**Background**

A consumer brand sells electronic toys through toy shops and supermarkets. It wants a programmable humanoid toy robot for children from three years up, made under contract. The child stores a string of moves with a remote and plays it back. The robot also answers a hand waved before its chest, talks, and lights its eyes. The remote exists already: infrared, 940 nm, 38 kHz carrier.

**Goals**

- It travels upright over hard indoor floors at 0.12 m/s or more, turns both ways, and seems to walk: the feet alternate, at least 15 mm apart at full stride.
- The child poses head, arms and hands. A pose stays as set, with a prop of 20 g in a hand.
- One charge gives an hour of play.

**Constraints**

- 100,000 a year. It is a cheap product, so cost weighs heavily in every choice.
- At most 320 mm high, 180 mm wide with the arms hanging, and 130 mm deep at full stride. At most 550 g.
- The shoulder stands 1.4 N m against the end of its travel. Neck, hips and the other arm joints stand the 0.34 N m torque test of EN 71-1.
- One 3.7 V rechargeable cell, charged from the brand's 5 V lead with a USB Micro-B plug. The cell can be reached only with a tool. A switch must stop the drives whatever the electronics do, and the robot must not drive while it charges.
- The contract maker has a toolroom, presses and spring winding, zinc die casting, plastics and rubber moulding, blow moulding, sewing, spraying and pad printing, circuit-board assembly and hand assembly lines. It buys motors, cells, fasteners and electronic parts from the usual trade suppliers.

**Design reasoning**

**What the brief asks of the structure**

The robot is tall, light and narrow-footed, and children will bend it. Three cases size it:
- 1.4 N m at the shoulder, which is 15 N at the palm, 93 mm away.
- 0.34 N m at the other joints.
- Starting and stopping without tipping.

**Seeming to walk without balancing**

1. **The feet never lift.** A true step puts the weight over one foot. The inner edge of a sole lies about 11 mm from the centreline (37.3 − 26.3), so the body would have to shift that far at each step. That needs driven hips and ankles, and it can fall. Instead each boot rolls on two wheels, and the legs swing freely as the boots run ahead in turn. One central drive with fixed legs would be cheaper, but it gives no stride.

2. **Each leg is a parallelogram.** On a rigid leg swung 12°, one axle would lift by 52 × sin 12° = 11 mm. So an acetal rod, 46 mm between pivots like the thigh, runs inside it and keeps the sole level. The stride is 2 × 46 × sin 12° = 19 mm.

3. **A coupling bar ties the hips.** Without it both legs could swing forward together and the body would drop back. A lever on each hip stub ends in a ball that sits in a fork of the bar. Stops in the pelvis meet the lever's corner 9.4 mm above the axis, so 0.34 N m puts 36 N on them.

4. **Two bearings per hip.** The pelvis wall alone is 1.7 mm long; with 0.12 mm of play the leg would wag about 4°. Each stub therefore also turns on a 4 × 26 mm steel shaft, which brings the lean under 1° each way.

**Moving 0.5 kg with a toy motor**

5. **One 130-size brushed motor per boot**, so the robot can steer. On 3.7 V it idles at 7,700 rpm and stalls at 0.002 N m. Spur stages of 10:40, 10:40 and 10:28 give 44.8 to 1; an idler carries the last stage to each wheel.
   - At 117 rpm on 24 mm tyres the speed is 0.147 m/s.
   - Driven strictly in turn, the boots would move the body at only half that, 0.074 m/s. So the controller runs the slower boot at 0.7 of full speed, 0.103 m/s, and the body makes (0.147 + 0.103)/2 = 0.125 m/s. The boots change roles every 0.8 s, in which one gains 0.044 × 0.8 = 35 mm on the other: from about 17 mm behind to 17 mm ahead.
   - With 70% passed on by the gears, a boot has 0.02 N m, or 1.7 N at the floor. Two boots give 3.3 N. Accelerating 550 g at 1 m/s² takes 0.55 N.
   - Leaving out one 4:1 stage would give about 0.6 m/s, too fast for a toy that can tip.

6. **Ramped starts.** I estimate the centre of mass at 126 mm up, with the rear axles 22 mm behind the hips. It tips at 9.81 × 22/126 = 1.7 m/s². The motor bridges ramp over 0.15 s, about 1 m/s² at 0.147 m/s. Near idling speed, 0.216 m/s, that becomes 1.4 m/s², and 1.6 on a full cell: too near tipping, so the ramp must be longer. Skids under heel and toe, 0.7 mm off the floor, catch what rocking remains.

**Arms that stay where a child puts them**

7. **No arm motors.** They would add gear units and wiring to a cheap toy. Head and arms have 13 joints set by hand.

8. **The shoulder clicks, the rest rub.** An arm of about 36 g with a 20 g prop, held out level, needs about 0.035 N m. A 24-tooth acetal wheel runs over a sprung acetal strip, 1.4 × 4.8 mm on a 24.5 mm span. Its stiffness is 48 × 2,700 × 1.1/24.5³ = 9.7 N/mm. Half way up a tooth it is lifted 0.7 mm and presses with 6.8 N; at 9.2 mm radius on a flank of about 0.75 that holds 0.05 N m. Without its 0.34 mm preload, which creep eats into, it would hold only 0.023. O-rings squeezed 22% brake spread, elbow and fingers; rubber feet squeezed 0.42 mm brake neck, twist and wrist.

9. **1.4 N m through the shoulder.** The wheel drives the cap by a square of 6.95 mm: 1,400/(0.208 × 6.95³) = 20 MPa, a little more with its bore. Behind the cap's wall an 11.4 mm square key presses on ribbed cheeks with a mean of about 22 MPa: 1,400/(2 × 4.9 × 2.6 × 2.45). The wheel's stop lug, 3 × 5 mm, takes 125 N at 11.2 mm radius, about 29 MPa at its root, its sharp corner not counted. Acetal yields at about 60 MPa, or 35 in shear, and ABS at about 40.

10. **Twist and wrist stops** are sectors inside the joint. At 0.34 N m they see roughly 100 N on 6.6 mm², about 16 MPa.

**Seeing a hand, speaking, and staying safe**

11. **One receiver does both jobs.** A 38 kHz receiver behind the chest reads the remote, and also the light of two emitters thrown back by a hand. An opaque shade keeps the emitters' direct light from it.

12. **Power.** A 600 mAh pouch cell lies in a bay in the back, under a cover with two screws. The main switch breaks the cell's own lead to the power latch, so it cuts the drives even if the latch transistor fails closed. With both motors stalled on a full cell it carries 2 × 0.55 × 4.2/3.7 = 1.25 A, and about 0.15 A for the rest. A 0.1 A switch would fit on the board, but could only break the latch's gate lead. So it is a 3 A one, 12.7 × 6.6 mm, glued into a ribbed pocket in the back; the main board is cut away round it, and two short leads join them. The bridges stay open while the charger is plugged in. Fuses guard cell, charger input and each motor.

13. **Leads.** Two wires per motor run from the torso through pelvis, hip and thigh, past the knee into the boot, with clips in the pelvis and a clamp in the shin. Four wires pass through the hollow neck to eyes and speaker. The arms have none.

**Making**

- **Shells, trim, gear case and lid:** injection-moulded ABS, which takes cement and paint. Most shells are 1.7 mm with 1.5° draft, and most ribs and bosses have 0.55 to 0.7°. The skin is thinned to 1.2 mm round many screw bosses against sink marks. Most seams have a half lap. Belt and toe caps are sprayed grey.
- **Gears, wheels, hip stubs, coupling bar, arm swivels, rods and detents:** moulded acetal, which slides on ABS and steel. Gears run on 2 mm steel pins.
- **Eyes and receiver window:** smoked polycarbonate, which passes lamp light and infrared. **Tyres:** TPE, stretched on.
- **Three FR4 boards:** main, sensor and eyes.
- **Bought:** motors, cell, speaker, emitters, receiver, switches, socket, plugs, pins, rubber, 36 screws of 2.6 × 8 and 20 of 2 × 6.
- Upper arms, gear units, rods and stubs serve both sides, which saves moulds.

**Assembly and service**

1. Build each gear unit: pins, motor, pinion, wheels, gears, lid.
2. Close each thigh round its stub and rod, then each boot round gear unit and thigh. Cement on the toe caps.
3. Join the legs by hip shaft and rod pin, add the coupling bar, clip in the leads, close the pelvis and fit the belt.
4. Build the arms from the fingers up, then the head.
5. Fit trim, optics and sensor board to the chest, and main board and main switch to the back.
6. Lay detent strips, arms, head and lower body in the chest. Plug in four leads with the back held 60 mm off, and close it.
7. Fit the cell and its cover last. To change the cell, undo the same two screws.

**Check against the brief**

| Target | Verdict |
|---|---|
| 320 × 180 × 130 mm | Met: 290 high, 161 wide, 98 + 19 = 117 deep at full stride |
| 550 g | To be weighed: budget 435 g; my piece-by-piece estimate is nearer 490 g |
| Upright at 0.12 m/s | 0.125 by calculation, with the slower boot at 0.103 m/s; it needs 2 × 0.12 − 0.147 = 0.093 or more. As the cell falls below 3.7 V the margin goes, so the slower boot must then run at more than 0.7 of full speed, and the boots change roles less often to keep the 15 mm stride. To be tested |
| 15 mm stride | Met between the hip stops: 19 mm; feet alternating under power to be tested |
| Turning, stored moves, speech, lit eyes, gestures, remote | To be tested |
| Pose with 20 g | Shoulder 0.05 against 0.035 N m when new; the strip's creep must be worked out; all joints to be tested |
| 1.4 N m at shoulder | To be tested: the click wheel's square holds by calculation, 20 MPa against 35, but the lug's sharp root, the bending of the cap's cheeks, the arm's pivot, the cap's slot and the torso's stop posts must still be worked out |
| 0.34 N m elsewhere | Twist and wrist stops hold by calculation, 16 MPa against 40 for ABS; the other stops are not worked out yet; all joints to be tested |
| One hour | Two motors at about 0.2 A each and an estimated 0.15 A for the rest empty 600 mAh in 1.1 h; thin, to be tested. A cell that has lost a tenth misses it, so it must be larger or the draw cut |
| 3.7 V cell, USB charging, tool access | Cell, socket and tool access met; charging to be tested |
| Switch stops the drives | Met: it breaks the supply of the latch and all behind it, and is rated 3 A against 1.25 + 0.15 = 1.4 A with both motors stalled on a full cell |
| No driving while charging | To be tested |
| Low cost at 100,000 a year | Not costed; 60 moulded shapes are the main burden |

Weak spots that stay open:
- Play in four leg pivots lets the body pitch 4 × 0.12/12 = 2.3°, and 2.7° at one end of the stride. Closer bores or a rod set farther back must cut it.
- The pelvis lugs that hold the rod pin may yield locally from about 40 N on a toe, by estimate; their 3 mm jaws must be thickened.
- With the elbow bent, the twist stop's 0.34 N m is only about 6 N at the palm; the buyer is to be asked whether that is enough.
- The skids clear the floor by only 0.7 mm, so carpet is out; the brief asks only for hard floors.
- Moves are timed without feedback, so distances will drift; how far they may is a question for the buyer.
- Under light load the legs reach their hip stops before the boots change roles: near idling speed, 0.216 m/s, one boot would gain 0.3 × 0.216 × 0.8 = 52 mm on the other, and the stops allow 2 × 19 = 38 mm. The boots must change roles on a signal from the hip or the motor current; neither sensor is in the model yet.

design.py (build123d, millimetres) builds the pieces and their assembly, and ends with product, the parts list, where each made piece names the folder of its shop programs. Its other words: bodies: what moves as one, the first standing still; joins: how the copies of a body hold; joints: a tree, each at 0 in the pose drawn; loops: pins that close a linkage; couples: gears, screws, belts and cables; rolls: how it runs on the floor; cables: drawn only; order: each copy with the way it comes from, and how far; show: about six seconds of the product at work; along: threaded on before the wire is fixed; bends: pressed aside as the other moves; yearly: how many are made in a year; spec: the ratings, loads, sizes and flows of such a product; drives: what moves each axis; tools: tool points with their payload. Part 1 of 4:

FILE: design.py
"""Programmable humanoid toy robot: moulded shells, posed arms and head, and a wheel drive in each boot."""

import math
from bisect import bisect
from functools import cache
from itertools import accumulate

from build123d import *


# Each pair of half shells is built round its joint with the seam on z = 0 and y up; side is +1 or -1, the way it leaves the mould.
WALL = 1.7  # shells
DRAFT = 1.5  # degrees, shells
RIB_DRAFT = 0.7  # degrees, bosses and ribs
TRIM = 1.2  # plates that lie on a shell
TRIM_GAP = 0.1  # cement under them
PLAY, LEG_PLAY = 0.2, 0.12  # on the diameter of a free pivot, and of those that keep the body upright
LIP_AT, LIP_H, LIP_PLAY, LIP_FLANK = 0.9, 0.9, 0.1, 0.25  # the half lap along a seam: under the skin, high, play; what the arms' flanks are thicker for it
GRIP_D, GRIP_H, GRIP_SQUEEZE = 4, 2, 0.42  # rubber feet that brake neck, twist and wrist
SPREAD_RING, ELBOW_RING, FINGER_RING, RING_LEFT = (6, 2), (6, 1.5), (3, 1.5), 0.78  # O-rings as friction washers: bore, cord; the share of the cord that is left
WIRE_D, WIRE_PINCH = 1, 0.16  # 28 AWG; two ribs pinch it
FAR = 60  # beyond any shell
PEG_D = 2.4  # pegs under the plates
PIN_D, KNURL_FIT = 2, 0.02
BOARD_T = 1.6
STOP_SECTOR, STOP_HUB = 60, 1.6  # stops of twist and wrist: half angle, inner radius

# Tapping screws and their bosses: thread, length, pilot, boss, counterbore
BIG, SMALL = (2.6, 8, 2.1, 5.4, 5.4), (2, 6, 1.6, 4.4, 4.2)
SPIGOT = 1  # the tip's boss enters the head's boss by this much
SEAT = 2.5  # from the joint to the underside of the screw's head
BOSS_WALL = 1.1
RELIEF_D, RELIEF = 9, 0.5  # the skin is thinned round a boss's root against sink marks
# A screw's place is x, y and the height of its joint, which lies near the tip's skin so that this boss is short

# Head, round the axis of its ears; the face is side +1
HEAD_Z = 257
HEAD_ROWS = [(0, -30.6, 30.5, 27, 25.5, 2.6), (9, -30, 29.7, 26.6, 25, 2.6), (17, -27.8, 27.3, 25.3, 24, 2.5), (24, -24, 23.6, 23.2, 22.5, 2.25), (29.5, -20.7, 20.7, 20.7, 20.7, 2)]
VISOR = [(12.5, 11, 3), (15.4, 14.5, 8), (17.2, 19, 12), (20.6, 24), (21.5, 40)]
VISOR_BACK = [(9, 10, 3), (20.6, 24), (21.5, 40)]
CREST = [(0, 22.3, 25), (10.2, 24, 2.5), (10.6, 40)]
VISOR_T, CREST_T = 1.1, 1.9
DRUM_R, DRUM_X0, DRUM_X1 = 21.8, 28.4, 37.7
EAR_D, EAR_H = 28, 3.9
CROWN_D, CROWN_Y0, CROWN_Y1 = 15.5, 29.2, 33.2
FLANGE_T, FLANGE_W = 1.2, 1.4  # of ears, eyes and crown
EAR_FLATS, EYE_KEY = 28.6, 1.4  # they keep ears and eyes from turning
EAR_X = DRUM_X1 - 2 * FLANGE_T - 0.2
EYE_X, EYE_W, EYE_H, EYE_RING, EYE_TOP, EYE_TILT, PUPIL_D = 16.3, 10, 11, 14.4, 25.3, 11, 5.7
MOUTH = [(0, -15.6, 9), (7.6, -11.4, 0.5), (8.4, -16.5, 6), (4.8, -22, 0.6), (0, -19.8, 7)]
TEETH, TONGUE_RELIEF = [(0, -12.8, 24), (7.4, -11.9, 0.2), (0, -17.5)], [(0, -18.5), (5.2, -21.4, 0.3), (0, -23.5, 8)]
EYE_BOARD_Z, EYE_BOARD = 13, (46, 13)
EYE_BOARD_SCREWS = [(-5, 0), (5, 0)]
HEAD_SCREWS = [(x * s, y, 11.5) for x, y in ((21, 13.5), (19, -15)) for s in (1, -1)]
NECK_D, NECK_BORE, NECK_Y, NECK_FLANGE, NECK_LUG, NECK_LUG_W = 15, 11, -35.3, 19, 16, 7
NECK_RANGE, NECK_TOP = 30, -30.4
NECK_CLAMP_Y = -25.8  # the leads twist in the neck below this clamp
SPEAKER_D, SPEAKER_H, SPEAKER_PADS, SPEAKER_Y, SPEAKER_Z = 28, 5, 8.9, -2, -21
GRILLE = [(-7.5, 12), (-4.5, 18), (-1.5, 21), (1.5, 21), (4.5, 18), (7.5, 12)]  # height and length of each slot

# Torso, from the waist up; the chest is side +1
WAIST_Z, TORSO_H = 158, 68.6
TORSO_ROWS = [(0, 26, 18, 19, 2.6), (4, 27, 18.5, 19.5, 2.6), (11, 31.3, 20.5, 21.8, 2.5), (19, 37.4, 22.5, 24, 2.45), (29, 42, 24, 26.3, 2.45), (36, 43.9, 24.5, 27.7, 2.5),
              (44, 43.1, 24.5, 28.8, 2.8), (51, 41.9, 24, 28.6, 3), (58, 40.6, 22.5, 24.8, 3.1), (63.5, 39.3, 20, 20.6, 3.1), (66.8, 36.6, 16.6, 16, 3), (TORSO_H, 31, 12.5, 11.5, 2.9)]  # height, half width, back, chest, fullness
SHOULDER_X, SHOULDER_Z, SHOULDER_TILT, CAP_BASE = 57, 214.5, 10, 15.5
CHEST_PLATE = [(0, 11.5), (4.2, 11.5), (4.3, 17.5), (5.4, 17.7), (6.7, 20.6, 3), (14.2, 26.4, 14), (17.6, 38, 18), (15.2, 45, 12), (12.4, 50.5, 0.3), (21.6, 55.2, 24), (27.5, 63, 0.2),
               (29.6, 47, 30), (40.4, 34, 0.3), (29, 21.3, 40), (11, 11.6, 7), (7.4, 5, 5), (3.9, 3, 1), (0, 3)]
YOKE = [(0, 52.2, 30), (10.6, 50.9), (13.7, 44.6, 11), (16, 38, 16.5), (12.9, 27.2, 12.6), (5.3, 21.9), (6.6, 20.8), (14.05, 26.5, 13.9), (17.45, 38, 17.9), (15.05, 45, 11.9),  # the bead round the middle panel
        (12.2, 50.6), (21.5, 55.4, 24), (27.6, 64), (29.8, 47.1, 30), (40.5, 34.3), (41.6, 35.2), (31, 47.8, 30), (29.2, 62, 20), (29.2, 67.6), (19, 67.6), (11, 60.8, 16), (0, 59.2, 30)]
COLLAR, COLLAR_BACK = [(19.1, 67.9, 1), (10.9, 61.1, 15.8), (0, 59.5, 29.8)], 16.6
CHEST_PEGS, COLLAR_PEGS = [(-22, 45), (22, 45), (-17, 19), (17, 19)], [(-5, 62.6), (5, 62.6)]
SIDE_PAD = [(29, 10), (32.3, 8.2, 1.5), (35.9, 13.2, 1.5), (33, 16)]
SENSOR_Y, SENSOR_PITCH, SENSOR_D, SENSOR_TOP, SENSOR_BAR = 37.8, 11.2, 7, 29, 1.2
BUTTON_Y, BUTTON_W, BUTTON_H, BUTTON_TOP = 16.8, 7.8, 10, 26
SENSOR_BOARD_Z, SENSOR_BOARD, SENSOR_BOARD_Y = 13, (36, 36.5), 30.25
SENSOR_BOARD_SCREWS = [(-12, 26), (12, 26)]
SWITCH_H, SWITCH_TRAVEL, BUTTON_FLOAT = 4.3, 0.25, 0.45
SHADE_Z, WINDOW_SEAT, WINDOW_FLANGE = 22.5, 24.8, 9.2
EMITTER_D, EMITTER_RIM, EMITTER_H, EMITTER_TOP, LEAD_PITCH = 5, 5.8, 8.6, 28.5, 2.54  # T-1 3/4 infrared diode
RECEIVER, RECEIVER_LENS, RECEIVER_TOP, RECEIVER_PADS = (5, 6.95, 2.8), 4, 23.6, 6.2  # TSOP38238 on bent leads, close behind its window
TORSO_SCREWS = [(x * s, y, joint) for x, y, joint in ((22.6, 58, 13), (22, 9, 6)) for s in (1, -1)]
SPINE_W, SPINE_H = 36, 10  # the pelvis's neck in the torso's floor
CLICK_D, CLICK_TEETH, CLICK_DEEP, CLICK_W, CLICK_JOURNAL, CLICK_NECK, CLICK_SQUARE, CLICK_LUG, LUG_T = 19, 24, 0.7, 5, 10, 7.4, 7, 12.3, 3
CLICK_KEY, CLICK_KEY_T = 11.4, 2.6  # the square behind the cap's wall, which carries the arm's torque
STRIP_T, STRIP_W, STRIP_SPAN, STRIP_GRIP, STRIP_DROP, STRIP_PRELOAD = 1.4, 4.8, 24.5, 2.5, 10.6, 0.34
STRIP_FUNNEL, STRIP_RAMP = 2.7, 4.5  # three ramps gather each end of the strip as the torso closes: how far, how long
NECK_GRIP_Y = 61.7
PLATFORM, PLATFORM_Z = [(5.4, 12.2, 5.2), (5.4, 20.9, 1), (25.5, 20.9, 2), (27.5, 62.5, 3)], -25  # under the back pack
LEDGE, LEDGE_Z = [(17.5, 11.5, 3), (25, 19.5, 3), (25, 24)], -23  # below it, for main switch and charging socket
PACK, PACK_H = [(5, 12, 4.8), (5, 21, 1), (25.5, 21, 3), (27.4, 58, 20), (31.6, 67.5, 2), (26, 73.6, 5)], 5.6
PACK_SCREWS = [(0, 17, 0), (0, 58.6, 0)]
CELL, CELL_X, CELL_Y, BAY_Z = (41.5, 30, 5), -2.9, 38, -21  # 503040 pouch cell
SOCKET_AT, SOCKET = (12.2, 16.3), (7.5, 2.5, 6.5)  # upright USB Micro-B socket
SLIDE_AT, SLIDE, SLIDE_LEVER, SLIDE_TRAVEL = (-10.4, 17.05), (12.7, 6.6, 8), (2, 1.5, 4), 2  # the main switch
SLIDE_TAB, SLIDE_PITCH = 3, 4.7  # its terminals
MAIN_BOARD, MAIN_BOARD_Z = [(17.2, 12.2, 2), (26, 21.4, 2), (26, 52.6, 2), (17.4, 52.6, 1), (17.4, 60, 2)], -16.4
MAIN_BOARD_SCREWS = [(x * s, y) for x, y in ((20.3, 19.3), (10, 56.8)) for s in (1, -1)]  # beside the sockets and the switch
BOARD_NOTCH = [(-21, 16.2, 1), (-17.4, 16.2, 1), (-17.4, 21, 1), (-3.4, 21, 1), (-3.4, 12.2, 1)]  # the main switch stands in it

# Arm. The cap lies round the spread pivot, x along the shoulder's axis; the other links hang down y, the outer side is +1
CAP_ROWS = [(-CAP_BASE, -18.8, 13.6, 14.3, 14.3, 2.8), (-8, -18, 14.5, 13.8, 13.8, 2.7), (-1.5, -16.4, 14.2, 13, 13, 2.6), (13.7, -15, 13.8, 12.6, 12.6, 2.5)]
DISC_D, DISC_EYE, DISC_TOP = 17.4, 13.8, 15.3
CAP_SEAMS = [[(-14.4, 10.3), (-8, 11.6), (-1, 11.7), (-1, 12.4), (-8, 12.3), (-14.4, 11)], [(-14.4, -14.2), (-7, -13.2), (-2, -12), (-2, -12.7), (-7, -13.9), (-14.4, -14.9)],
             [(-13.2, -13.3), (-12.6, -13.3), (-12.6, 9.9), (-13.2, 9.9)]]
CAP_RIDGE, CAP_RIDGE_W = [(-14.6, 12.4), (-14.2, 14.5, 0.6), (-7, 15.4, 8), (0.6, 14.9, 1), (2.4, 13), (-7, 13.2)], 3.5
ARM_IN, ELBOW_Y, WRIST_Y = 5, -38, -40  # the arm's axis lies inside the spread pivot; elbow from that pivot, wrist from the elbow
SHOULDER_RANGE, SPREAD_RANGE, TWIST_RANGE, ELBOW_RANGE, WRIST_RANGE, FINGER_RANGE = (-45, 135), (-2, 68), (-90, 90), (0, 90), (-90, 90), (0, 40)
SWIVEL_EYE, SWIVEL_W, STEM_D, STEM_Y = 9.4, 9, 7, -14.9
CAP_SCREWS = [(0, 0, -SWIVEL_W / 2), (-6, 9.6, 0)]  # on the spread's axis, and beside the click wheel's key
CAP_SPOKES, SPOKE_T, SPOKE_ROOT = (238, 270), 1.5, 6.3  # degrees, thickness, how near the seam they come at the hub
CAP_SILL = [(-CAP_BASE, -13.2), (-7, -12.4), (0, -10), (0, -20), (-CAP_BASE, -20)]  # it thickens the edge of the arm's slot
ARM_NECK_D, ARM_NECK_Y = 13.2, -8.5
TWIST_GRIP_Y, WRIST_GRIP_Y = (ARM_NECK_Y + STEM_Y) / 2, WRIST_Y + 4
UPPER_ARM_ROWS = [(-30.5, -8, 8, 10.8, 10.8, 2), (-28.3, -10.3, 10.3, 12.2, 12.2, 3), (-25, -10.3, 10.3, 12.2, 12.2, 3), (-21.3, -7.8, 7.8, 9.3, 9.3, 3)]
UPPER_ARM_SCREWS = [(0, -26, 0)]
ELBOW_R, ELBOW_IN, ELBOW_OUT = 7.2, 7, 13
FOREARM_ROWS = [(WRIST_Y, -9, 8.5, 7.2, 9.3, 3), (-31, -10.3, 9.3, 8.3, 11.6, 3.2), (-26, -11, 9.8, 10.2, 12.4, 3.4), (-14, -12.4, 10.5, 13.2, 14.2, 3.5), (-7.9, -6.8, 9, 11.6, 11.8, 2)]
FOREARM_SCREWS = [(0, 0, 0), (0, -28, 3)]
WRIST_D, WRIST_FLANGE, WRIST_DRUM = 7, 10, 5.1
PALM = [(-9, -0.2, 2), (7.3, -0.2, 2), (10.8, -5.5, 5), (12, -14, 8), (9.8, -21.5, 4), (5, -24.5), (-0.4, -22), (-0.6, -16.8, 9), (-3.6, -11.6, 9), (-9.5, -7.8, 1.5)]
HAND_H, HAND_SCREWS = 12.5, [(5.4, -12.4, 4), (-2.4, -3.8, 0)]
HAND_PLATE, HAND_PLATE_W = [(9.6, -5), (11.3, -5.4, 0.6), (12.8, -14, 8), (11.1, -20, 0.6), (9.6, -19.6), (11, -14)], 9.5  # on the back of the hand
THUMB = [(-7, -3.2), (-12.6, -3.3, 1), (-17.9, -6.3, 1.5), (-18.7, -15.3, 3), (-16.4, -20.4, 1.8), (-12.9, -18.6, 1.5), (-12.9, -12, 3), (-9.6, -7.6), (-7, -7)]
THUMB_LOW, THUMB_JOINTS = 4, (-10.4, -15)
KNUCKLE, KNUCKLE_D, KNUCKLE_IN, KNUCKLE_PIN = (1.6, -24.7), 7.6, 9, 3.2
FINGER = [(2.3, -3.3), (0.6, -7.4, 1.5), (-7, -8.6, 12), (-15.5, -8.2, 3), (-18.3, -4.2, 2.5), (-14, 0.4, 6), (-6.4, 2.6, 6), (-3.4, 2), (-3.4, -1.4), (-1.2, -3.5)]  # round the knuckle
TONGUE, BAR_T, TONGUE_AT = 6, 2, 45  # the fingers' stop

# Pelvis, round the hip axis; the front is side +1
HIP_Z, HIP_X, HIP_RANGE = 135, 24, 12
WAIST_ROWS = [(-8, 27, 20, 24.2, 2.6), (7.5, 30.6, 21.5, 24.2, 2.8), (11, 31, 21.6, 23.8, 2.9), (15, 29.2, 21.3, 23.2, 2.9), (18, 27.2, 20.3, 22.3, 2.8), (WAIST_Z - HIP_Z - 0.1, 26.6, 18.8, 21, 2.7)]
HIPS_ROWS = [(-15.8, 9.5, 9, 13, 2.3), (-14, 18, 12, 16, 2.4), (-10, 23.4, 16, 19.4, 2.5), (-5, HIP_X, 19.4, 22, 2.5), (2, HIP_X, 20.2, 22.6, 2.5), (14.5, HIP_X, 19.8, 21.8, 2.5)]
WAIST_EDGE = [(40, 30), (40, 7.8), (24.4, 8.2), (22.5, 10.6), (12.3, 11.4), (9.6, 8.3), (9.2, -2.2), (0, -6.9)]
BELT_TOP, BELT_LOW = 22.4, 17
BELT = [(40, BELT_TOP), (40, BELT_LOW - 1), (25.8, BELT_LOW - 1), (27, 11.6), (11.7, 12.5), (8.6, 8.8), (8.2, -1.5), (0, -5.7)]
BELT_RIBS = (7, 3.3, -0.5)
BUCKLE, BUCKLE_TOP = [(0, 22.3, 14), (8, 20.6, 2), (6.8, 13.6, 9), (0, 9, 2.5)], 26.6
BELT_PEGS = [(-7.5, 19), (7.5, 19)]
HIPS_FACET, HIPS_FACET_T = [(15.6, 11), (11, -3), (7, -13.5)], 0.9
SPINE_TOP = WAIST_Z - HIP_Z + WALL + 1.9  # its flange lies on the torso's floor
PELVIS_SCREWS = [(-7.6, 8.3, 13), (7.6, 8.3, 13)]
STUB_D, STUB_FLANGE, STUB_IN, STUB_SLEEVE, STUB_SQUARE, STUB_DEEP = 9, 11.4, 3, 7.2, 6.2, 3.8
LEVER_X, LEVER_R, LEVER_T, BALL_D, LEVER_STOP = 20.3, 15, 6, 3.8, 10.2
BAR_H, BAR_PIN, PRONG, BAR_ROOF = 3.2, 3.4, 2.9, 1.2  # coupling bar
HIP_SHAFT_D, HIP_SHAFT, SADDLE_X = 4, 26, 2  # the shaft lies in two saddles of each half, and each stub turns on one end of it
ROD_BACK, ROD_DROP, ROD_X = 12, 8, 30.3  # the rod's pivots lie behind and below hip and knee, inside the leg
ROD_W, ROD_T, ROD_EYE, ROD_NOSE, ROD_STUD, ROD_PIN_D, ROD_PIN = 5, 4.4, 7.4, 6.2, 5, 4, 62
PIN_LUG_W, PIN_JAW, PIN_BACK = 9, 3, 4  # the lugs round the rods' pin: width, wall above and below its slot, wall behind it
KEEPER_X = 11.5  # two posts of the front half keep the rods' pin in the slots of the rear half
HIP_WIRE_Y, HIP_WIRE_WAY = -ROD_DROP, (6.6, 5)  # a motor plug passes through
GUIDE_X, GUIDE_YS, GUIDE_Z = 13, (11.6, 18.9), 7.6  # clips that keep the motor leads in front of stubs and coupling bar
THIGH_SWEEP, THIGH_SWEEP_BACK = {1: 13.8, -1: 15.7}, 21.5  # room for the thighs' tops, before and behind

# Leg: x points backward, the outer side is +1. The thigh lies round the hip axis, the boot stands on the floor under the knee
LEG_X, KNEE_Y = 37.3, -46
KNEE_Z = HIP_Z + KNEE_Y
THIGH_ROWS = [(-43, -26.3, 19.8, 23, 19.7, 2.3, 2.15, 0.02), (-30, -22, 20, 23, 17.2, 2.4, 2.1, -0.03), (-17, -18, 20.3, 22.6, 14.3, 2.5, 2.2, -0.11),
              (-5, -14.2, 20.3, 21, 11.7, 2.6, 3.1, -0.19), (12.2, -12.4, 19.9, 19.6, 9.6, 2.6, 3.1, -0.24)]  # its back makes room for the rod
THIGH_EDGE = 1  # the chamfer round its lower end
THIGH_FLAT, THIGH_RECESS = 12.6, 20  # the flat beside the pelvis, and its radius
KNEE_R, KNEE_IN, EAR_R, KNEE_FACES = 8.5, 11.2, 9, {1: 21, -1: 25.4}
THIGH_SCREWS = [(-6, -18.5, 4.5), (-7.1, -5.8, 0)]
PANEL, PANEL_H = [(4, 6.4, 2), (7.5, 2, 3), (8.5, -27, 3), (4, -33.4, 2), (-4.5, -33.4, 2), (-10, -27, 3), (-7.5, 2, 3), (-4, 6.4, 2)], 3.6
PANEL_PEGS = [(0, -8), (0, -27)]
SHIN_ROWS = [(27, -16.5, 29, 24, 24, 3.3, 3, 0.1), (40, -17.5, 29.2, 24.8, 26.2, 3.2, 3, 0.1), (49, -18.4, 28.6, 24.4, 26.4, 2.8, 2.8, 0.1), (60, -20, 26, 23.2, 23.8, 2.5, 2.6, 0.15), (66, -21, 23, 22.8, 19.8, 2.5, 2.6, 0.15),
             (70, -22.3, 21.4, 22.7, 17.8, 2.5, 2.6, 0.1), (76, -24.8, 20.3, 22.6, 18.2, 2.5, 2.6, 0.08), (79.5, -27.2, 20, 22.3, 19.2, 2.5, 2.6, 0.07), (83, -26.8, 19.2, 21.7, 19.2, 2.5, 2.6, 0.09), (85.5, -23.8, 17.6, 19.8, 17.4, 2.5, 2.6, 0.09)]
FOOT_ROWS = [(2, -51, 36.5, 26.3, 27.3, 2.3, 2.9, -0.26), (5, -54, 38, 28.4, 29.4, 2.3, 2.9, -0.27), (10, -56.2, 38.8, 29.6, 30.8, 2.3, 2.9, -0.27), (15, -56.7, 38.8, 29.8, 31.2, 2.3, 2.9, -0.29), (22, -54.5, 37.3, 28.6, 30, 2.3, 2.8, -0.31),
             (28, -51, 34, 25.6, 27, 2.4, 2.7, -0.31), (33, -46, 29, 21.6, 22.7, 2.5, 2.6, -0.35), (37, -38, 22, 16.5, 17.6, 2.6, 2.6, -0.35), (39.8, -27, 12, 8, 8, 2.6, 2.6, -0.4)]
ANKLE, ANKLE_R, ANKLE_DISC, ANKLE_FACES = (9, 31.5), 17.6, 12.6, {1: 32.8, -1: 28.2}
INSTEP, INSTEP_W = [(-12, 47.8), (-21, 47.4, 2.5), (-25.2, 44.4, 2), (-25.6, 35), (-12, 35)], {1: 11.4, -1: 8}
INSTEP_RIB, INSTEP_RIB_W = [(-10, 47.4), (-18.6, 47, 2), (-21.4, 44.4, 2), (-21.6, 32), (-10, 32)], 16.6
SHIN_SEAM = [(-24, 66), (-17, 64, 8), (-3, 46), (-3.6, 45.5), (-17.4, 63.3, 8), (-24, 65.3)]
KNEE_CREASE = [(-30, 75.9), (-20, 76.6, 20), (-9.5, 80.2), (-9.7, 80.8), (-20, 77.2, 19.4), (-30, 76.5)]
CALF_VENTS, CALF_VENT = [(4.5, 59), (7.5, 59.4), (10.5, 59.8)], [(-1.1, -1.7, 0.4), (-0.1, -1.7, 0.4), (1.1, 1.7, 0.4), (0.1, 1.7, 0.4)]  # blind
VAMP, VAMP_T = [(-44.1, 35.8), (-41.6, 32, 6), (-39, 27.6, 1), (-12, 29.4, 2), (-8, 33), (-8, 45), (-52, 45)], 0.6  # the raised plate on the foot
BOOT_SCREWS, HEEL_SCREWS = [(-49.3, 16, 9), (-15.5, 70.7, 4.5), (0, KNEE_Z, 8), (17, 58, 12)], [(29, 28.4, 0)]  # the heel's is a small one
TOE = [(-70, 50), (-44.6, 35.6, 6), (-39, 26, 20), (-32, 17.8, 3), (-24, 17.8, 2), (-17.5, 8.4, 3), (45, 8.4), (45, 3), (-70, 3)]
TOE_RIBS, TOE_RIB_W, TOE_RIB_H = [(6.4, 22.5, 13), (15, 21.8, 11.6), (21.6, 20.4, 8)], 3.2, 0.7  # from the seam, height, length
SKID, TOE_SKID = (34.5, 0.7), -46.5  # under heel and toe; they catch the robot when it rocks
TOE_PEGS = [(-38, 11), (10, 6.2)]
ROD_Z, ROD_FOOT, LEAD_CLAMP = ROD_X - LEG_X, (ROD_BACK, KNEE_Z - ROD_DROP), (-3, 71)

# Wheel drive, the same unit in both boots, in the boot's frame
MODULE, SHIFT, BACKLASH = 0.5, 0.3, 0.04  # pinions and wheel gears are shifted out, the large gears in
PINION_TEETH, GEAR_TEETH, WHEEL_TEETH = 10, 40, 28
WHEEL_D, HUB_D, TYRE_W, TYRE_RIBS, TYRE_STRETCH = 24, 20, 9, 24, 0.04
DRIVE_X, WHEELBASE, IDLER_SPAN, FIRST_LEAN, MOTOR_LEAN = -4, 52, 24, 84, 45
STAGE = MODULE * (PINION_TEETH + GEAR_TEETH) / 2
AXLE_X, AXLE_Y = (DRIVE_X - WHEELBASE / 2, DRIVE_X + WHEELBASE / 2), WHEEL_D / 2
IDLER_X = (DRIVE_X - IDLER_SPAN / 2, DRIVE_X + IDLER_SPAN / 2)
IDLER_Y = AXLE_Y + math.sqrt((MODULE * (GEAR_TEETH + WHEEL_TEETH) / 2) ** 2 - ((WHEELBASE - IDLER_SPAN) / 2) ** 2)
SECOND_AT = (DRIVE_X, IDLER_Y - math.sqrt(STAGE**2 - (IDLER_SPAN / 2) ** 2))
FIRST_AT = (DRIVE_X + STAGE * math.cos(math.radians(FIRST_LEAN)), SECOND_AT[1] + STAGE * math.sin(math.radians(FIRST_LEAN)))  # its pinion clears both idlers
MOTOR_AT = (FIRST_AT[0] + STAGE * math.cos(math.radians(MOTOR_LEAN)), FIRST_AT[1] + STAGE * math.sin(math.radians(MOTOR_LEAN)))
GEAR_TIP = MODULE * (GEAR_TEETH / 2 + 1 - SHIFT)
GEAR_W, GEAR_STEP, GEAR_Z = 2.2, 2.6, 5.8  # face width, from plane to plane, and the lowest plane
GEAR_GATE_D, GEAR_GATE_R = 0.9, 1.6  # the large gears' pin gate stands on the hub, inside the next gear's tips
GATE_RELIEF_D, GATE_RELIEF, RELIEF_PAD = 4.8, 0.5, 0.3  # the lid is relieved over the gears' gates, and padded outside where that thins it
LID_PLAY, GEAR_HANGER_D, AXLE_HANGER_D = 0.12, 6.2, 4.6  # the lid's play round the pins, and its hangers
CASE_WALL, DECK_Z, LID_Z, CASE_HALF, CASE_LOW = 1.3, 4.9, 13.4, 14.8, 4.4
CASE_SCREWS = [(DRIVE_X - 8, 6.8), (DRIVE_X + 8, 6.8), (20.3, 36.4)]
CASE = [(-39.6, CASE_LOW, 5), (-39.6, 15, 9), (-24, 33.9, 11), (-14.5, 33.9, 2), (-12.5, 38.2, 10), (-3.5, 50, 6), (15, 50, 7), (23.4, 41, 6), (23.6, 29, 9), (31.6, 16.4, 9), (31.6, CASE_LOW, 5)]
GEAR_PIN, AXLE = 14, 42
MOTOR_D, MOTOR_FLATS, MOTOR_BODY, MOTOR_TABS, MOTOR_BOSS, MOTOR_SHAFT_L = 20.1, 15.1, 25, 3, 6.1, 9  # size 130
MOTOR_Z = 5.4  # its front face
MOTOR_SLEEVE, MOTOR_COVER, CRUSH_RIB = 11, 1.4, 1  # its boss sits in the cover, its can between four ribs of the sleeve; the rest of the can lies in the open
CLIP_W, CLIP_BARB, CLIP_TIP = 6, 0.65, 2.6  # two arms snap over its end bell

# Plugs and their sockets on the main board: ways, x, y; JST PH. That of the cell lies along y and stands up in the cell's bay
PLUGS = {"cell": (3, 22, 46.6), "head": (4, 6, 49.5), "sensors": (6, -11, 49.5), "left motor": (2, 20.5, 26), "right motor": (2, -20.5, 26)}
SENSOR_LEAD_AT, EYE_LEAD_AT, PAD_PITCH = (0, 45.6), (0, -4.2), 3.6  # solder pads
PLUG_PITCH, PLUG_W, PLUG_H = 2, 4.5, 8

SIDES = {1: "left", -1: "right"}
STRIDE = {1: -2.5, -1: 2.5}
SHOULDER, SPREAD, ELBOW = {1: 0, -1: 15}, {1: 4.5, -1: -1}, {1: 30, -1: 15}


# Sculpted bodies


def tan(degrees):
    return math.tan(math.radians(degrees))


def toward(radius, degrees, about=(0, 0)):
    return about[0] + radius * math.cos(math.radians(degrees)), about[1] + radius * math.sin(math.radians(degrees))


def both(half):
    """An outline that is symmetric about x = 0, from its half at +x."""
    return [*half, *((-p[0], *p[1:]) for p in reversed(half) if p[0])]


def oval(row, base, slope, place):
    """A half oval from a0 to a1, h high with its crest at peak; n0 and n1 say how full its two flanks are (2 is an ellipse)."""
    a0, a1, h, n0, n1, peak = row
    crest, high, fine = (a0 + a1) / 2 + peak * (a1 - a0) / 2, h - base, []
    lean = min(slope * high, 0.3 * (a1 - a0))
    for k in range(241):
        t = k * math.pi / 240
        power, wide = (n1, a1 - crest) if k < 120 else (n0, crest - a0)
        rise = abs(math.sin(t)) ** (2 / power) if 0 < k < 240 else 0
        fine.append(place(crest + (wide - lean * rise) * math.copysign(abs(math.cos(t)) ** (2 / power), math.cos(t)), base + high * rise))
    run = [0, *accumulate((b - a).length for a, b in zip(fine, fine[1:]))]
    spots = [(bisect(run, s := run[-1] * k / 12) - 1, s) for k in range(1, 12)]
    points = [fine[0], *(fine[i] + (fine[i + 1] - fine[i]) * ((s - run[i]) / (run[i + 1] - run[i])) for i, s in spots), fine[-1]]
    ways = [(place(-lean, way * high) - place(0, 0)).normalized() * (run[-1] / 12) for way in (1, -1)]
    return Wire([Edge.make_spline(points, ways, parameters=list(range(13)), scale=False), Edge.make_line(fine[-1], fine[0])])


def rounded(row, depth, how):
    """Rows that close an end over depth: as a "dome", as a "barrel" about z, or "flat" with an edge of that radius."""
    s, a0, a1, h, *form = row
    a, out = (a0 + a1) / 2, []
    for f in (0.15, 0.3, 0.45, 0.6, 0.7, 0.8, 0.87, 0.93, 0.97, 1):
        fa, fh = {"dome": (f, f), "barrel": (f, 1 - (1 - f) ** 3), "flat": (1, 1)}[how]
        edge = abs(depth) * (1 - f) * (how == "flat")
        out.append((s + depth * (1 - math.sqrt(1 - f * f)), a + (a0 - a) * fa + edge, a + (a1 - a) * fa - edge, h * fh - edge, *form))
    return out


def even(rows, count):
    """Rows at even steps, on curves that pass through the given ones and never overshoot them."""
    steps = [math.hypot(b[0] - a[0], max(abs(v - u) for u, v in zip(a[1:4], b[1:4]))) for a, b in zip(rows, rows[1:])]
    rates = [[(v - u) / h for u, v in zip(a, b)] for a, b, h in zip(rows, rows[1:], steps)]
    slopes = [rates[0], *([2 * p * q / (p + q) if p * q > 0 else 0 for p, q in zip(a, b)] for a, b in zip(rates, rates[1:])), rates[-1]]
    out = []
    for i in range(count):
        s, k = i * sum(steps) / (count - 1), 0
        while k < len(steps) - 1 and s > steps[k]:
            s, k = s - steps[k], k + 1
        t, h = s / steps[k], steps[k]
        out.append([(1 + 2 * t) * (1 - t) ** 2 * a + t * (1 - t) ** 2 * h * p + t * t * (3 - 2 * t) * b + t * t * (t - 1) * h * q for a, b, p, q in zip(rows[k], rows[k + 1], slopes[k], slopes[k + 1])])
    return out


class Form:
    """A smooth body through rows (s, a0, a1, depth toward -z, depth toward +z, fullness at a0, fullness at a1, peak), s along x or y.
    start, end: (depth, how) rounds that end, None closes it square, "open" lets the room run past it."""

    def __init__(self, along, rows, start=None, end=None, count=16, fuller_back=1):
        self.along, self.rows, self.ends, self.count, self.fuller_back = along, rows, (start, end), count, fuller_back

    @cache
    def laid(self, side, wall):
        full = 1 if side > 0 else self.fuller_back
        rows = [(*r[:3], r[4] if side > 0 else r[3], r[5] * full, r[min(6, len(r) - 1)] * full, r[7] if len(r) > 7 else 0) for r in self.rows]
        for way, how in zip((1, -1), self.ends):
            if isinstance(how, tuple):
                rows = (rounded(rows[::way][0], way * how[0], how[1]) + rows[::way][1:])[::way]
        rows = even(rows, self.count)
        if not wall:
            return rows
        shifted = []
        for k, r in enumerate(rows):
            a, b = rows[max(k - 1, 0)], rows[min(k + 1, len(rows) - 1)]
            ds, grow = b[0] - a[0], [(b[i] - a[i]) * way for i, way in ((1, -1), (2, 1), (3, 1))]
            along = wall * (sum(grow) / 3) / math.hypot(ds, sum(grow) / 3)
            inward = [(wall * math.hypot(ds, g) - along * g) / max(ds, 0.35 * abs(g)) for g in grow]
            shifted.append([r[0] + along, r[1] + inward[0], r[2] - inward[1], r[3] - inward[2], *r[4:]])
        for way, how in zip((1, -1), self.ends):
            limit = rows[::way][0][0] + way * (-1 if how == "open" else wall)
            run = shifted[::way]
            k = max(next(i for i, r in enumerate(run) if (r[0] - limit) * way > 0.02), 1)
            t = 0 if isinstance(how, tuple) and k == 1 else (limit - run[k - 1][0]) / (run[k][0] - run[k - 1][0])
            shifted = [[limit, *(p + (q - p) * t for p, q in zip(run[k - 1][1:], run[k][1:]))], *run[k:]][::way]
        return even(shifted, self.count)

    @cache
    def half(self, side, wall=0):
        """The half on that side. With wall: the room inside, which reaches past the seam; a negative wall gives a larger body."""
        rows, wires = self.laid(side, wall), []
        for k, r in enumerate(rows):
            a, b = rows[max(k - 1, 0)], rows[min(k + 1, len(rows) - 1)]
            steep = min(math.hypot(1, max(abs(b[1] - a[1]), abs(b[2] - a[2])) / max(b[0] - a[0], 0.01)), 3)
            shear = tan(DRAFT) * (1 - 2 * (r[0] - rows[0][0]) / (rows[-1][0] - rows[0][0]))
            place = lambda a, h: Vector(*(r[0] + shear * h, a)[:: 1 if self.along == "x" else -1], side * h)
            wires.append(oval(r[1:], -0.5 * (wall > 0), tan(DRAFT) * steep, place))
        return Solid.make_loft(wires)

    def depth(self, side, x, y):
        """How far the surface stands from the seam over the point x, y."""
        return max(abs(p.Z) for p, _ in self.half(side).find_intersection_points(Axis((x, y, 0), (0, 0, side))))


# Drafted features


def outline(points, place, grow=0):
    """A closed wire through corners (x, y, radius), grown outward by grow."""
    corners = [Vector(p[0], p[1]) for p in points]
    turn = math.copysign(1, sum(a.cross(b).Z for a, b in zip(corners, corners[1:] + corners[:1])))
    ends = []
    for k, corner in enumerate(corners):
        come, go = (corner - corners[k - 1]).normalized(), (corners[(k + 1) % len(corners)] - corner).normalized()
        bend = math.atan2(come.cross(go).Z, come.dot(go))
        out = Vector(come.Y + go.Y, -come.X - go.X).normalized() * turn
        corner, radius = corner + out * (grow / math.cos(bend / 2)), points[k][2] if len(points[k]) > 2 else 0
        if radius:
            radius = max(radius + grow * math.copysign(1, bend * turn), 0.15)
            reach = radius * math.tan(abs(bend) / 2)
            ends.append([corner - come * reach, corner + (go - come).normalized() * radius * (1 / math.cos(bend / 2) - 1), corner + go * reach])
        else:
            ends.append([corner])
    ends, edges = [[place(p.X, p.Y) for p in end] for end in ends], []
    for end, following in zip(ends, ends[1:] + ends[:1]):
        edges += [Edge.make_three_point_arc(*end)] if len(end) == 3 else []
        edges.append(Edge.make_line(end[-1], following[0]))
    return Wire(edges)


def stack(points, *levels):
    """An outline carried along z through levels (z, grow)."""
    return Solid.make_loft([outline(points, lambda x, y: Vector(x, y, z), grow) for z, grow in levels], ruled=True)


def pad(points, z0, z1, draft=RIB_DRAFT, grow=0, at=None):
    """An outline, true at z0 or at the level named, that narrows toward z1."""
    shrink = lambda z: tan(draft) * (z - (z0 if at is None else at)) * math.copysign(1, z1 - z0)
    return stack(points, (z0, grow - shrink(z0)), (z1, grow - shrink(z1)))


def block(points, side, high, edge, low=0):
    """An outline raised to that height, with a chamfer round its top."""
    lean = tan(DRAFT) * (high - edge - low)
    return stack(points, (side * low, 0), (side * (high - edge), -lean), (side * high, -lean - edge))


def facets(rows, side, wall=0, flank=0):
    """Half of a chamfered bar along y, through rows (y, x0, x1, depth toward -z, depth toward +z, chamfer); with wall, the room in it, narrower by flank."""
    rows, wires = [[*r[:3], r[4] if side > 0 else r[3], r[5]] for r in rows], []
    for k, near in ((0, 1), (-1, -2)):
        t = wall / abs(rows[near][0] - rows[k][0])
        rows[k] = [p + (q - p) * t for p, q in zip(rows[k], rows[near])]
    for k, (y, x0, x1, h, edge) in enumerate(rows):
        spans = [(a, b) for a, b in zip(rows, rows[1:]) if rows[k] in (a, b)]
        thick = [wall * min(math.hypot(1, (b[i] - a[i]) / (b[0] - a[0])) for a, b in spans) for i in (1, 2, 3)]
        x0, x1, h, edge, base = x0 + thick[0] + flank, x1 - thick[1] - flank, h - thick[2], edge - 0.5 * wall, -0.5 * (wall > 0)
        lean, shear = tan(DRAFT) * h, tan(DRAFT) * (1 - 2 * k / (len(rows) - 1))
        points = [(x1, base), (x1 - lean, h - edge, 1), (x1 - lean - edge, h, 1), (x0 + lean + edge, h, 1), (x0 + lean, h - edge, 1), (x0, base)]
        wires.append(outline(points, lambda x, z: Vector(x, y + shear * z, side * z)))
    return Solid.make_loft(wires, ruled=True)


def oblong(x, y, wide, high, radius=0):
    return [(x + i * wide / 2, y + j * high / 2, radius) for i, j in ((1, 1), (-1, 1), (-1, -1), (1, -1))]


def post(x, y, d, z0, z1, draft=RIB_DRAFT):
    """A round feature, d across at z0, that narrows toward z1."""
    plane, long = Plane((x, y, z0), z_dir=(0, 0, z1 - z0)), abs(z1 - z0)
    return Solid.make_cone(d / 2, d / 2 - long * tan(draft), long, plane) if draft else Solid.make_cylinder(d / 2, long, plane)


def turned(profile, at=(0, 0, 0), way=(0, 1, 0), side=0):
    """A profile of (radius, distance) turned about an axis; with side, only the half on that side of the seam."""
    at, way = Vector(at), Vector(way).normalized()
    out = (Vector(0, 0, side or 1) if abs(way.Z) < 0.5 else Vector(0, 1, 0)).cross(way).normalized()
    points = [at + way * profile[0][1], *(at + out * r + way * s for r, s in profile), at + way * profile[-1][1]]
    points = [p for k, p in enumerate(points) if (p - points[k - 1]).length > 1e-6]
    return Solid.revolve(Face(Wire.make_polygon(points)), 180 if side else 360, Axis(at, way))


def hollowed(rooms, ribs):
    """The room in a shell, less the bosses and ribs that stand in it."""
    room = rooms[0].fuse(*rooms[1:]) if len(rooms) > 1 else rooms[0]
    return room.cut(*ribs)


def layer(form, side, points, thick=TRIM, at=None, grow=0):
    """A form made larger by thick, within an outline."""
    return form.half(side, -thick) & pad(points, -2 * side, FAR * side, 1, grow, at)


def pegs(form, side, spots):
    """Pegs that reach from a plate through the shell under it."""
    return [post(x, y, PEG_D - 0.1, side * (form.depth(side, x, y) - 3.2), side * FAR, -0.6) for x, y in spots]


def peg_holes(form, side, spots):
    return [post(x, y, PEG_D + 0.06, side * (form.depth(side, x, y) - 4), side * FAR, -0.6) for x, y in spots]


def under_plate(form, side, spots):
    """What a plate leaves free: the form and the cement on it, less the plate's pegs."""
    return form.half(side, -TRIM_GAP).cut(*pegs(form, side, spots))


def groove(r0, r1, top, deep=0.6):
    """The profile of a ring groove in a face at that height."""
    return [(r0 - 0.2, top + 1), (r0 + 0.1, top - deep), (r1 - 0.1, top - deep), (r1 + 0.2, top + 1)]


def ring(profile, x, y, side):
    """A closed profile of (radius, height) turned about z at x, y."""
    return Solid.revolve(Face(Wire.make_polygon([(x + r, y, side * h) for r, h in profile])), 360, Axis((x, y, 0), (0, 0, 1)))


def cone(profile, x, y, side):
    return turned(profile, (x, y, 0), (0, 0, side))


def engraved(form, side, marks, deep=0.35):
    """The half of a form, with grooves in its skin."""
    return form.half(side).cut(*(pad(mark, -2 * side, side * FAR / 2, 0).cut(form.half(side, deep)) for mark in marks))


def lap(shell, side, rooms, bosses=()):
    """The half lap of a seam: a tongue on side -1, and the rebate for it on side +1. rooms gives the bodies that lie so far under the skin; it breaks off at bosses (x, y, d)."""
    outer, inner = (LIP_AT, WALL + 0.45) if side > 0 else (LIP_AT + LIP_PLAY, WALL + 0.3)
    seam = [Face.make_rect(4 * FAR, 4 * FAR)] if side > 0 else [face for face in shell.faces().filter_by(Plane.XY) if abs(face.center().Z) < 0.001]
    gaps = [*rooms(inner), *(post(x, y, d + 0.4 * (side < 0), -1, 1, 0) for x, y, d in bosses)]
    strips = [strip for face in seam for room in rooms(outer) if (part := face & room) for piece in part.faces() for strip in piece.cut(*gaps).faces()]
    return [Solid.extrude(strip, (0, 0, LIP_H + 0.15 * (side > 0))) for strip in strips if strip.area > 3]


def lap_mode(side):
    return Mode.SUBTRACT if side > 0 else Mode.ADD


# Friction, stops and strain relief


def grip_floor(radius):
    return radius + GRIP_H - GRIP_SQUEEZE


def grip_pocket(y, radius, side):
    """The seat of a rubber foot that presses on a peg of that radius."""
    return post(0, y, GRIP_D + 0.1, side * grip_floor(radius), 0, -0.55)


def sector(radius, y0, y1, start, end):
    """A stop on the end of a peg along y, from angle to angle; it meets the wedge after a quarter turn either way."""
    face = Face(Wire.make_polygon([(0, y0), (radius, y0), (radius, y1 - math.copysign(0.1, y1 - y0)), (0, y1)]))
    return Solid.revolve(face.rotate(Axis.Y, start), end - start, Axis.Y)


def wedge(y0, y1):
    """The fixed stop, which points from the wall at -z to the peg's axis."""
    levels = [(oblong(0, (y0 + y1) / 2, 2 * z * tan(90 - STOP_SECTOR) - 0.06, abs(y1 - y0) + 2 * z * tan(0.55)), -z) for z in (STOP_HUB + 0.25, FAR / 4)]
    return Solid.make_loft([outline(points, lambda x, y: Vector(x, y, z)) for points, z in levels], ruled=True)


def wire_clamp(x, y, wide, side):
    return pad(oblong(x, y, wide, 1.2), side * (WIRE_D - WIRE_PINCH) / 2, side * FAR, -0.55)


# Screw joints: the head lies in a counterbored boss of one half, the tip in a hollow boss of the other


def tube(x, y, d, bore, z0, side):
    """A boss from z0 to the wall, cored down to it."""
    return post(x, y, d, z0, z0 + side * 40, -RIB_DRAFT).cut(post(x, y, bore, z0 - side * 0.1, z0 + side * 40.1, 0.55))


def head_bosses(spots, side, screw=BIG):
    return [post(x, y, screw[4] + 2 * BOSS_WALL, joint or -2 * side, side * FAR, -RIB_DRAFT) for x, y, joint in spots]


def boss_ends(spots, side, screw=BIG):
    """What the head's bosses reach past the seam."""
    return [post(x, y, screw[4] + 2 * BOSS_WALL, joint, 0, -RIB_DRAFT) for x, y, joint in spots if joint * side < 0]


def counterbores(spots, side, screw=BIG):
    return [post(x, y, screw[4], joint + side * SEAT, side * FAR, -RIB_DRAFT) for x, y, joint in spots]


def head_holes(spots, side, screw=BIG):
    socket, shank = screw[3] / 2 - 0.2, screw[0] / 2 + 0.1
    bore = [(socket, -0.5), (socket, SPIGOT), (shank, SPIGOT), (shank, SEAT + 1)]
    return [turned(bore, at, (0, 0, side)) for at in spots] + counterbores(spots, side, screw)


def tip_bosses(spots, side, screw=BIG):
    return [tube(x, y, screw[3], screw[2] - 0.1, joint or -2 * side, side) for x, y, joint in spots]


def reliefs(form, spots):
    return [form.half(1, WALL - RELIEF) & post(x, y, RELIEF_D, 3, FAR, 1) for x, y, _ in spots]


def spigots(spots, side, screw=BIG):
    r = screw[3] / 2 - 0.3
    return [turned([(r, -0.5), (r, SPIGOT - 0.3), (r - 0.3, SPIGOT)], at, (0, 0, -side)) for at in spots]


def pilots(spots, side, screw=BIG):
    return [post(x, y, screw[2] + 0.04, joint - side * (SPIGOT + 0.5), joint + side * (screw[1] - SEAT + 0.8), 0.55) for x, y, joint in spots]


# Head

HEAD = Form("x", [(-r[0], *r[1:]) for r in HEAD_ROWS[:0:-1]] + HEAD_ROWS, "open", "open", 13)


def head_skin(side):
    drum = [(DRUM_R - 1.6, DRUM_X0 - 0.8), (DRUM_R, DRUM_X0 + 0.4), (DRUM_R - 0.3, DRUM_X1 - 3), (DRUM_R - 1.2, DRUM_X1 - 1.3), (DRUM_R - 3, DRUM_X1 - 0.3), (EAR_D / 2 - 1, DRUM_X1)]
    neck = [(NECK_D / 2 + 1.5, -27), (NECK_D / 2 + 1.5, NECK_TOP + 0.1), (NECK_D / 2, NECK_TOP + 0.05), (NECK_D / 2, NECK_Y), (NECK_FLANGE / 2, NECK_Y - 0.1), (NECK_FLANGE / 2, NECK_Y - WALL), (NECK_BORE / 2 - 1, NECK_Y - WALL - 0.2)]
    lug = pad(oblong((NECK_LUG + NECK_D / 2) / 2, NECK_Y - 0.9, NECK_LUG - NECK_D / 2, 1.5), 0, side * NECK_LUG_W / 2)
    return [
        HEAD.half(side),
        layer(HEAD, side, both(VISOR if side > 0 else VISOR_BACK), VISOR_T, 15 * side),
        layer(HEAD, side, both(CREST), CREST_T, 15 * side),
        *(turned(drum, way=(s, 0, 0), side=side) for s in (1, -1)),
        turned(neck, side=side),
        lug,
    ]


def trap(d, s, length):
    """The bore for a round insert, with the groove for its flange, which begins at s."""
    r, groove = d / 2 + 0.05, d / 2 + FLANGE_W + 0.15
    return [(r, s - 0.1), (groove, s - 0.02), (groove, s + FLANGE_T + 0.02), (r, s + FLANGE_T + 0.1), (r, s + length)]


def crown_seat():
    return turned([(CROWN_D / 2 + 0.05, CROWN_Y0 - 4), *trap(CROWN_D, CROWN_Y0, 6)])


def head_rooms(side, wall=WALL):
    drum = [(DRUM_R - wall - 2.6, DRUM_X0 - 1.5), (DRUM_R - wall - 0.1, DRUM_X0 + 1.5), (DRUM_R - wall - 0.3, EAR_X - 1.7), (EAR_D / 2 + 0.05, EAR_X - 1.4), *trap(EAR_D, EAR_X, 5)]
    return [HEAD.half(side, wall), *(turned(drum, way=(s, 0, 0)) for s in (1, -1)), turned([(NECK_BORE / 2, -25), (NECK_BORE / 2, NECK_Y - 4)])]


def eye_outline(x=0):
    return oblong(x, 0, EYE_W, EYE_H, EYE_W / 2 - 0.1)

def face_windows():
    eyes = [pad(eye_outline(s * EYE_X), EYE_BOARD_Z + BOARD_T, FAR / 2, 1, 0.05, EYE_TOP) for s in (1, -1)]
    keyways = [pad(oblong(s * (EYE_X + EYE_W / 2), 0, 4.6, EYE_KEY + 0.1), EYE_BOARD_Z, EYE_BOARD_Z + BOARD_T + 3.6, 0) for s in (1, -1)]
    return [*eyes, *keyways, pad(both(MOUTH), 10, FAR / 2, 1, at=22)]


def speaker_ring():
    r, z = SPEAKER_D / 2, -SPEAKER_Z
    return ring([(r + 0.15, z - 2.2), (r + 1.3, z - 2.2), (r + 1.5, z + 10), (r - 1.6, z + 10), (r - 1.2, z), (r + 0.1, z)], 0, SPEAKER_Y, -1)


@cache
def head_half(side):
    lip = turned([(CROWN_D / 2 + 1, CROWN_Y0 - 1.3), (CROWN_D / 2 + 2.8, CROWN_Y0 - 1.2), (CROWN_D / 2 + 2.8, CROWN_Y1)])
    flats = [pad(oblong(s * (EAR_X + FLANGE_T / 2), 0, FLANGE_T + 1, 14), side * (EAR_FLATS / 2 + 0.05), side * FAR, 0) for s in (1, -1)]
    seat = EYE_BOARD_Z + BOARD_T
    with BuildPart() as shell:
        add(head_skin(side))
        if side > 0:
            bezel = [(EYE_RING / 2 + 1.2, -1.6), (EYE_RING / 2 - 0.5, 0.35), (EYE_W / 2 - 1, 0.5)]
            add([turned(bezel, (s * EYE_X, 0, EYE_TOP - 1.1), (s * tan(EYE_TILT), 0, 1)) for s in (1, -1)])
            add([pad(both(relief), 10, FAR / 2, 1, at=22).cut(HEAD.half(1, 0.4)) for relief in (TEETH, TONGUE_RELIEF)], mode=Mode.SUBTRACT)
            sockets = [pad(eye_outline(s * EYE_X), seat + 1.3, FAR, -RIB_DRAFT, 1.5) for s in (1, -1)]
            ribs = [*tip_bosses(HEAD_SCREWS, side), *sockets, *(tube(x, y, SMALL[3], SMALL[2], seat, side) for x, y in EYE_BOARD_SCREWS)]
        else:
            ribs = [*head_bosses(HEAD_SCREWS, side), speaker_ring()]
        rooms = head_rooms(side) + (reliefs(HEAD, HEAD_SCREWS) if side > 0 else [])
        add(hollowed(rooms, [lip, wire_clamp(0, NECK_CLAMP_Y, 8, side), *flats, *ribs]), mode=Mode.SUBTRACT)
        add(crown_seat(), mode=Mode.SUBTRACT)
        add(lap(shell.part, side, lambda wall: [HEAD.half(1, wall)]), mode=lap_mode(side))
        if side > 0:
            add(spigots(HEAD_SCREWS, side))
            add([*pilots(HEAD_SCREWS, side), *face_windows()], mode=Mode.SUBTRACT)
        else:
            slots = [pad(oblong(0, SPEAKER_Y + y, long, 1.5, 0.7), SPEAKER_Z - 0.5, -FAR / 2, 0) for y, long in GRILLE]
            add(boss_ends(HEAD_SCREWS, side))
            add([*head_holes(HEAD_SCREWS, side), *slots], mode=Mode.SUBTRACT)
    return shell.part


def make_head_front():
    return head_half(1)


def make_head_back():
    return head_half(-1)


def make_ear():
    r, top = EAR_D / 2, 2 * FLANGE_T + 0.2 + EAR_H
    with BuildPart() as ear:
        with BuildSketch(Plane.XZ):
            Polygon((r - 1.4, 0), (r + FLANGE_W, 0), (r + FLANGE_W, FLANGE_T), (r, FLANGE_T), (r - 0.1, top - 2.6), (r - 0.7, top - 2), (r - 2.6, top - 1.8), (r - 3.4, top - 0.7), (r - 6, top), (0, top),
                    (0, top - 2.3), (r - 6.3, top - 2.3), (r - 4.5, top - 2.8), (r - 3.4, top - 3.7), (r - 1.5, top - 4), align=None)
        revolve(axis=Axis.Z)
        Box(EAR_FLATS, FAR, FAR, mode=Mode.INTERSECT)
        with BuildSketch(Plane.XY.offset(top - 0.5)):  # grille
            for k in range(-3, 4):
                with Locations((0, 2 * k)):
                    SlotOverall(2 * math.sqrt((r - 6) ** 2 - (2 * k) ** 2), 1)
        extrude(amount=1, mode=Mode.SUBTRACT)
        with BuildSketch(Plane.XY.offset(top - 2.3)), PolarLocations(r - 1.7, 16):
            Circle(0.55)
        extrude(amount=1, mode=Mode.SUBTRACT)
    return ear.part


def make_crown():
    r, top = CROWN_D / 2, CROWN_Y1 - CROWN_Y0
    with BuildPart() as crown:
        with BuildSketch(Plane.XZ):
            with BuildLine():
                Polyline((1, top), (0, top), (0, top - 1.5), (r - 1.5, top - 2.2), (r - 1.4, 0), (r + FLANGE_W, 0), (r + FLANGE_W, FLANGE_T), (r, FLANGE_T), (r - 0.05, top - 0.9))
                RadiusArc((r - 0.05, top - 0.9), (1, top), -33)
            make_face()
        revolve(axis=Axis.Z)
    return crown.part


def make_eye():
    top, bulge = EYE_TOP - EYE_BOARD_Z - BOARD_T, 20
    dome = lambda radius, drop: Pos(-radius * math.sin(math.radians(EYE_TILT)), 0, top - drop - radius * math.cos(math.radians(EYE_TILT))) * Solid.make_sphere(radius, Plane.YZ)
    with BuildPart() as eye:
        add(pad(eye_outline(), 0, top + 2, 1, -0.02, top) & dome(bulge, 0))
        add([pad(eye_outline(), 0, FLANGE_T, 0, FLANGE_W), pad(oblong(EYE_W / 2 + 0.3, 0, 1.8, EYE_KEY), 0, 3.4, 0)])
        add(pad(eye_outline(), -1, top + 2, 1, -1.2, top) & dome(bulge - 1.2, 1.2), mode=Mode.SUBTRACT)  # room for the lamp
        add(turned([(PUPIL_D / 2 + 0.3, -0.5), (PUPIL_D / 2 - 0.3, 0.15), (1, 0.3)], (0, 0, top), (tan(EYE_TILT), 0, 1)))  # the lens in its middle
    return eye.part


def make_mouth():
    with BuildPart() as mouth:
        add(HEAD.half(1, 0.7) & pad(both(MOUTH), 10, FAR / 2, 1, -0.1, 22))
        add(HEAD.half(1, WALL + TRIM_GAP) & pad(oblong(0, -17, 19.4, 14.4, 4), 10, FAR / 2, 1, at=22))  # flange
        add(HEAD.half(1, WALL + TRIM_GAP + TRIM), mode=Mode.SUBTRACT)
    return mouth.part


# Torso

TORSO = Form("y", [(y, -w, w, *rest) for y, w, *rest in TORSO_ROWS], count=22)


def at_shoulder(s, out, up):
    """A point of the seam, measured from the shoulder cap's base along its axis and square to it."""
    x, y = toward(up, 90 + SHOULDER_TILT, toward(out - CAP_BASE, SHOULDER_TILT, (SHOULDER_X, SHOULDER_Z - WAIST_Z)))
    return s * x, y


def on_shoulder(s, profile):
    return turned(profile, (*at_shoulder(s, 0, 0), 0), (s, tan(SHOULDER_TILT), 0))


def shoulder_box(s, wide, low, high, shift=0):
    middle = shift - CLICK_NECK - CLICK_W / 2
    return [at_shoulder(s, middle + i * wide / 2, up) for i, up in ((1, high), (-1, high), (-1, low), (1, low))]


def torso_bores(side):
    """The ways through the seam for neck, shoulders and pelvis."""
    neck = turned([((NECK_D + PLAY) / 2, TORSO_H - 6), ((NECK_D + PLAY) / 2, TORSO_H + 2)])
    shoulders = [on_shoulder(s, [((CLICK_JOURNAL + PLAY) / 2, -CLICK_NECK - 1), ((CLICK_JOURNAL + PLAY) / 2, 2)]) for s in (1, -1)]
    return [neck, *shoulders, pad(oblong(0, 0, SPINE_W + PLAY, 8), -side, side * (SPINE_H + 0.05), DRAFT, at=0)]


def torso_rooms(side, wall=WALL):
    if side > 0:
        return [TORSO.half(side, wall)]
    return [TORSO.half(side, wall), *(pad(both(points), -12, z + wall, DRAFT, -wall, z) for points, z in ((PLATFORM, PLATFORM_Z), (LEDGE, LEDGE_Z)))]


def strip_holder(s, side):
    """The pocket for one end of the detent strip, in which it is free to tilt, and the ramps that lead to it."""
    mouth, back = STRIP_SPAN / 2, -STRIP_DROP - STRIP_T
    slot, reach = shoulder_box(s, STRIP_W + 0.2, back, 0.35 - STRIP_DROP), STRIP_FUNNEL + 0.7
    ramps = [shoulder_box(s, 1.2, back - reach, back + 0.3), shoulder_box(s, STRIP_W + 2 * reach, back - 0.1, back + 1.1)]
    holder = pad(slot, side * mouth, side * FAR, -RIB_DRAFT, 1.1).fuse(*(pad(ramp, side * (mouth - STRIP_RAMP), side * FAR, -0.55) for ramp in ramps))
    return holder.cut(stack(slot, (side * (mouth - STRIP_RAMP - 0.1), STRIP_FUNNEL), (side * mouth, 0), (side * (mouth + STRIP_GRIP + 0.1), 0)))


def torso_ribs(side):
    collar_y = HEAD_Z + NECK_Y + 0.15 - WAIST_Z
    ribs = [pad(oblong(0, collar_y + 0.65, NECK_FLANGE + 1, 1.2), -2 * side, side * FAR, -0.55)]  # the neck's lower bearing
    stop_x = NECK_FLANGE / 2 + 0.3
    stop_z = (stop_x + 0.7) * tan(NECK_RANGE) + NECK_LUG_W / 2 / math.cos(math.radians(NECK_RANGE))
    ribs.append(pad(oblong(stop_x, collar_y + 2, 1.4, 7.6), side * stop_z, side * FAR, -0.55))  # the neck's stop
    for s in (1, -1):
        ribs.append(pad(shoulder_box(s, 1.3, -7.4, 7.4, CLICK_W / 2 + 0.85), -2 * side, side * FAR, -0.55))  # inner bearing
        ribs.append(pad(shoulder_box(s, CLICK_W + 0.4, -LUG_T / 2 - 1.4, -LUG_T / 2, 0.7), side * (CLICK_D / 2 + 0.6), side * FAR, -0.55))  # the shoulder's stop
        ribs.append(pad(shoulder_box(s, 1.3, 1 - STRIP_DROP, -LUG_T / 2 - 1, -1.3), side * (CLICK_D / 2 + 0.7), side * FAR, -0.55))  # and its gusset
        ribs.append(strip_holder(s, side))
    return ribs


def sensor_outline(z0, z1, grow):
    """Three round windows and the bar that joins them."""
    rounds = [post(k * SENSOR_PITCH, SENSOR_Y, SENSOR_D + 2 * grow + 2 * tan(1) * (SENSOR_TOP - z0), z0, z1, 1) for k in (-1, 0, 1)]
    return rounds[0].fuse(*rounds[1:], pad(oblong(0, SENSOR_Y, 2 * SENSOR_PITCH, SENSOR_BAR), z0, z1, 1, grow, SENSOR_TOP))


def button_outline():
    return [(x * s, BUTTON_Y + y, 0.6) for s, x, y in ((1, BUTTON_W / 2, BUTTON_H / 2), (-1, BUTTON_W / 2, BUTTON_H / 2), (-1, BUTTON_W / 2 - 0.5, -BUTTON_H / 2), (1, BUTTON_W / 2 - 0.5, -BUTTON_H / 2))]


BUTTON_Z = SENSOR_BOARD_Z + BOARD_T + SWITCH_H


def chest_windows():
    return [sensor_outline(WINDOW_SEAT - 1, FAR / 2 + 2, 0.08), pad(button_outline(), BUTTON_Z, FAR / 2, 1, 0.15, BUTTON_TOP)]


def side_pads(side):
    return [block([(s * p[0], *p[1:]) for p in SIDE_PAD], side, 5, 0.8) for s in (1, -1)]
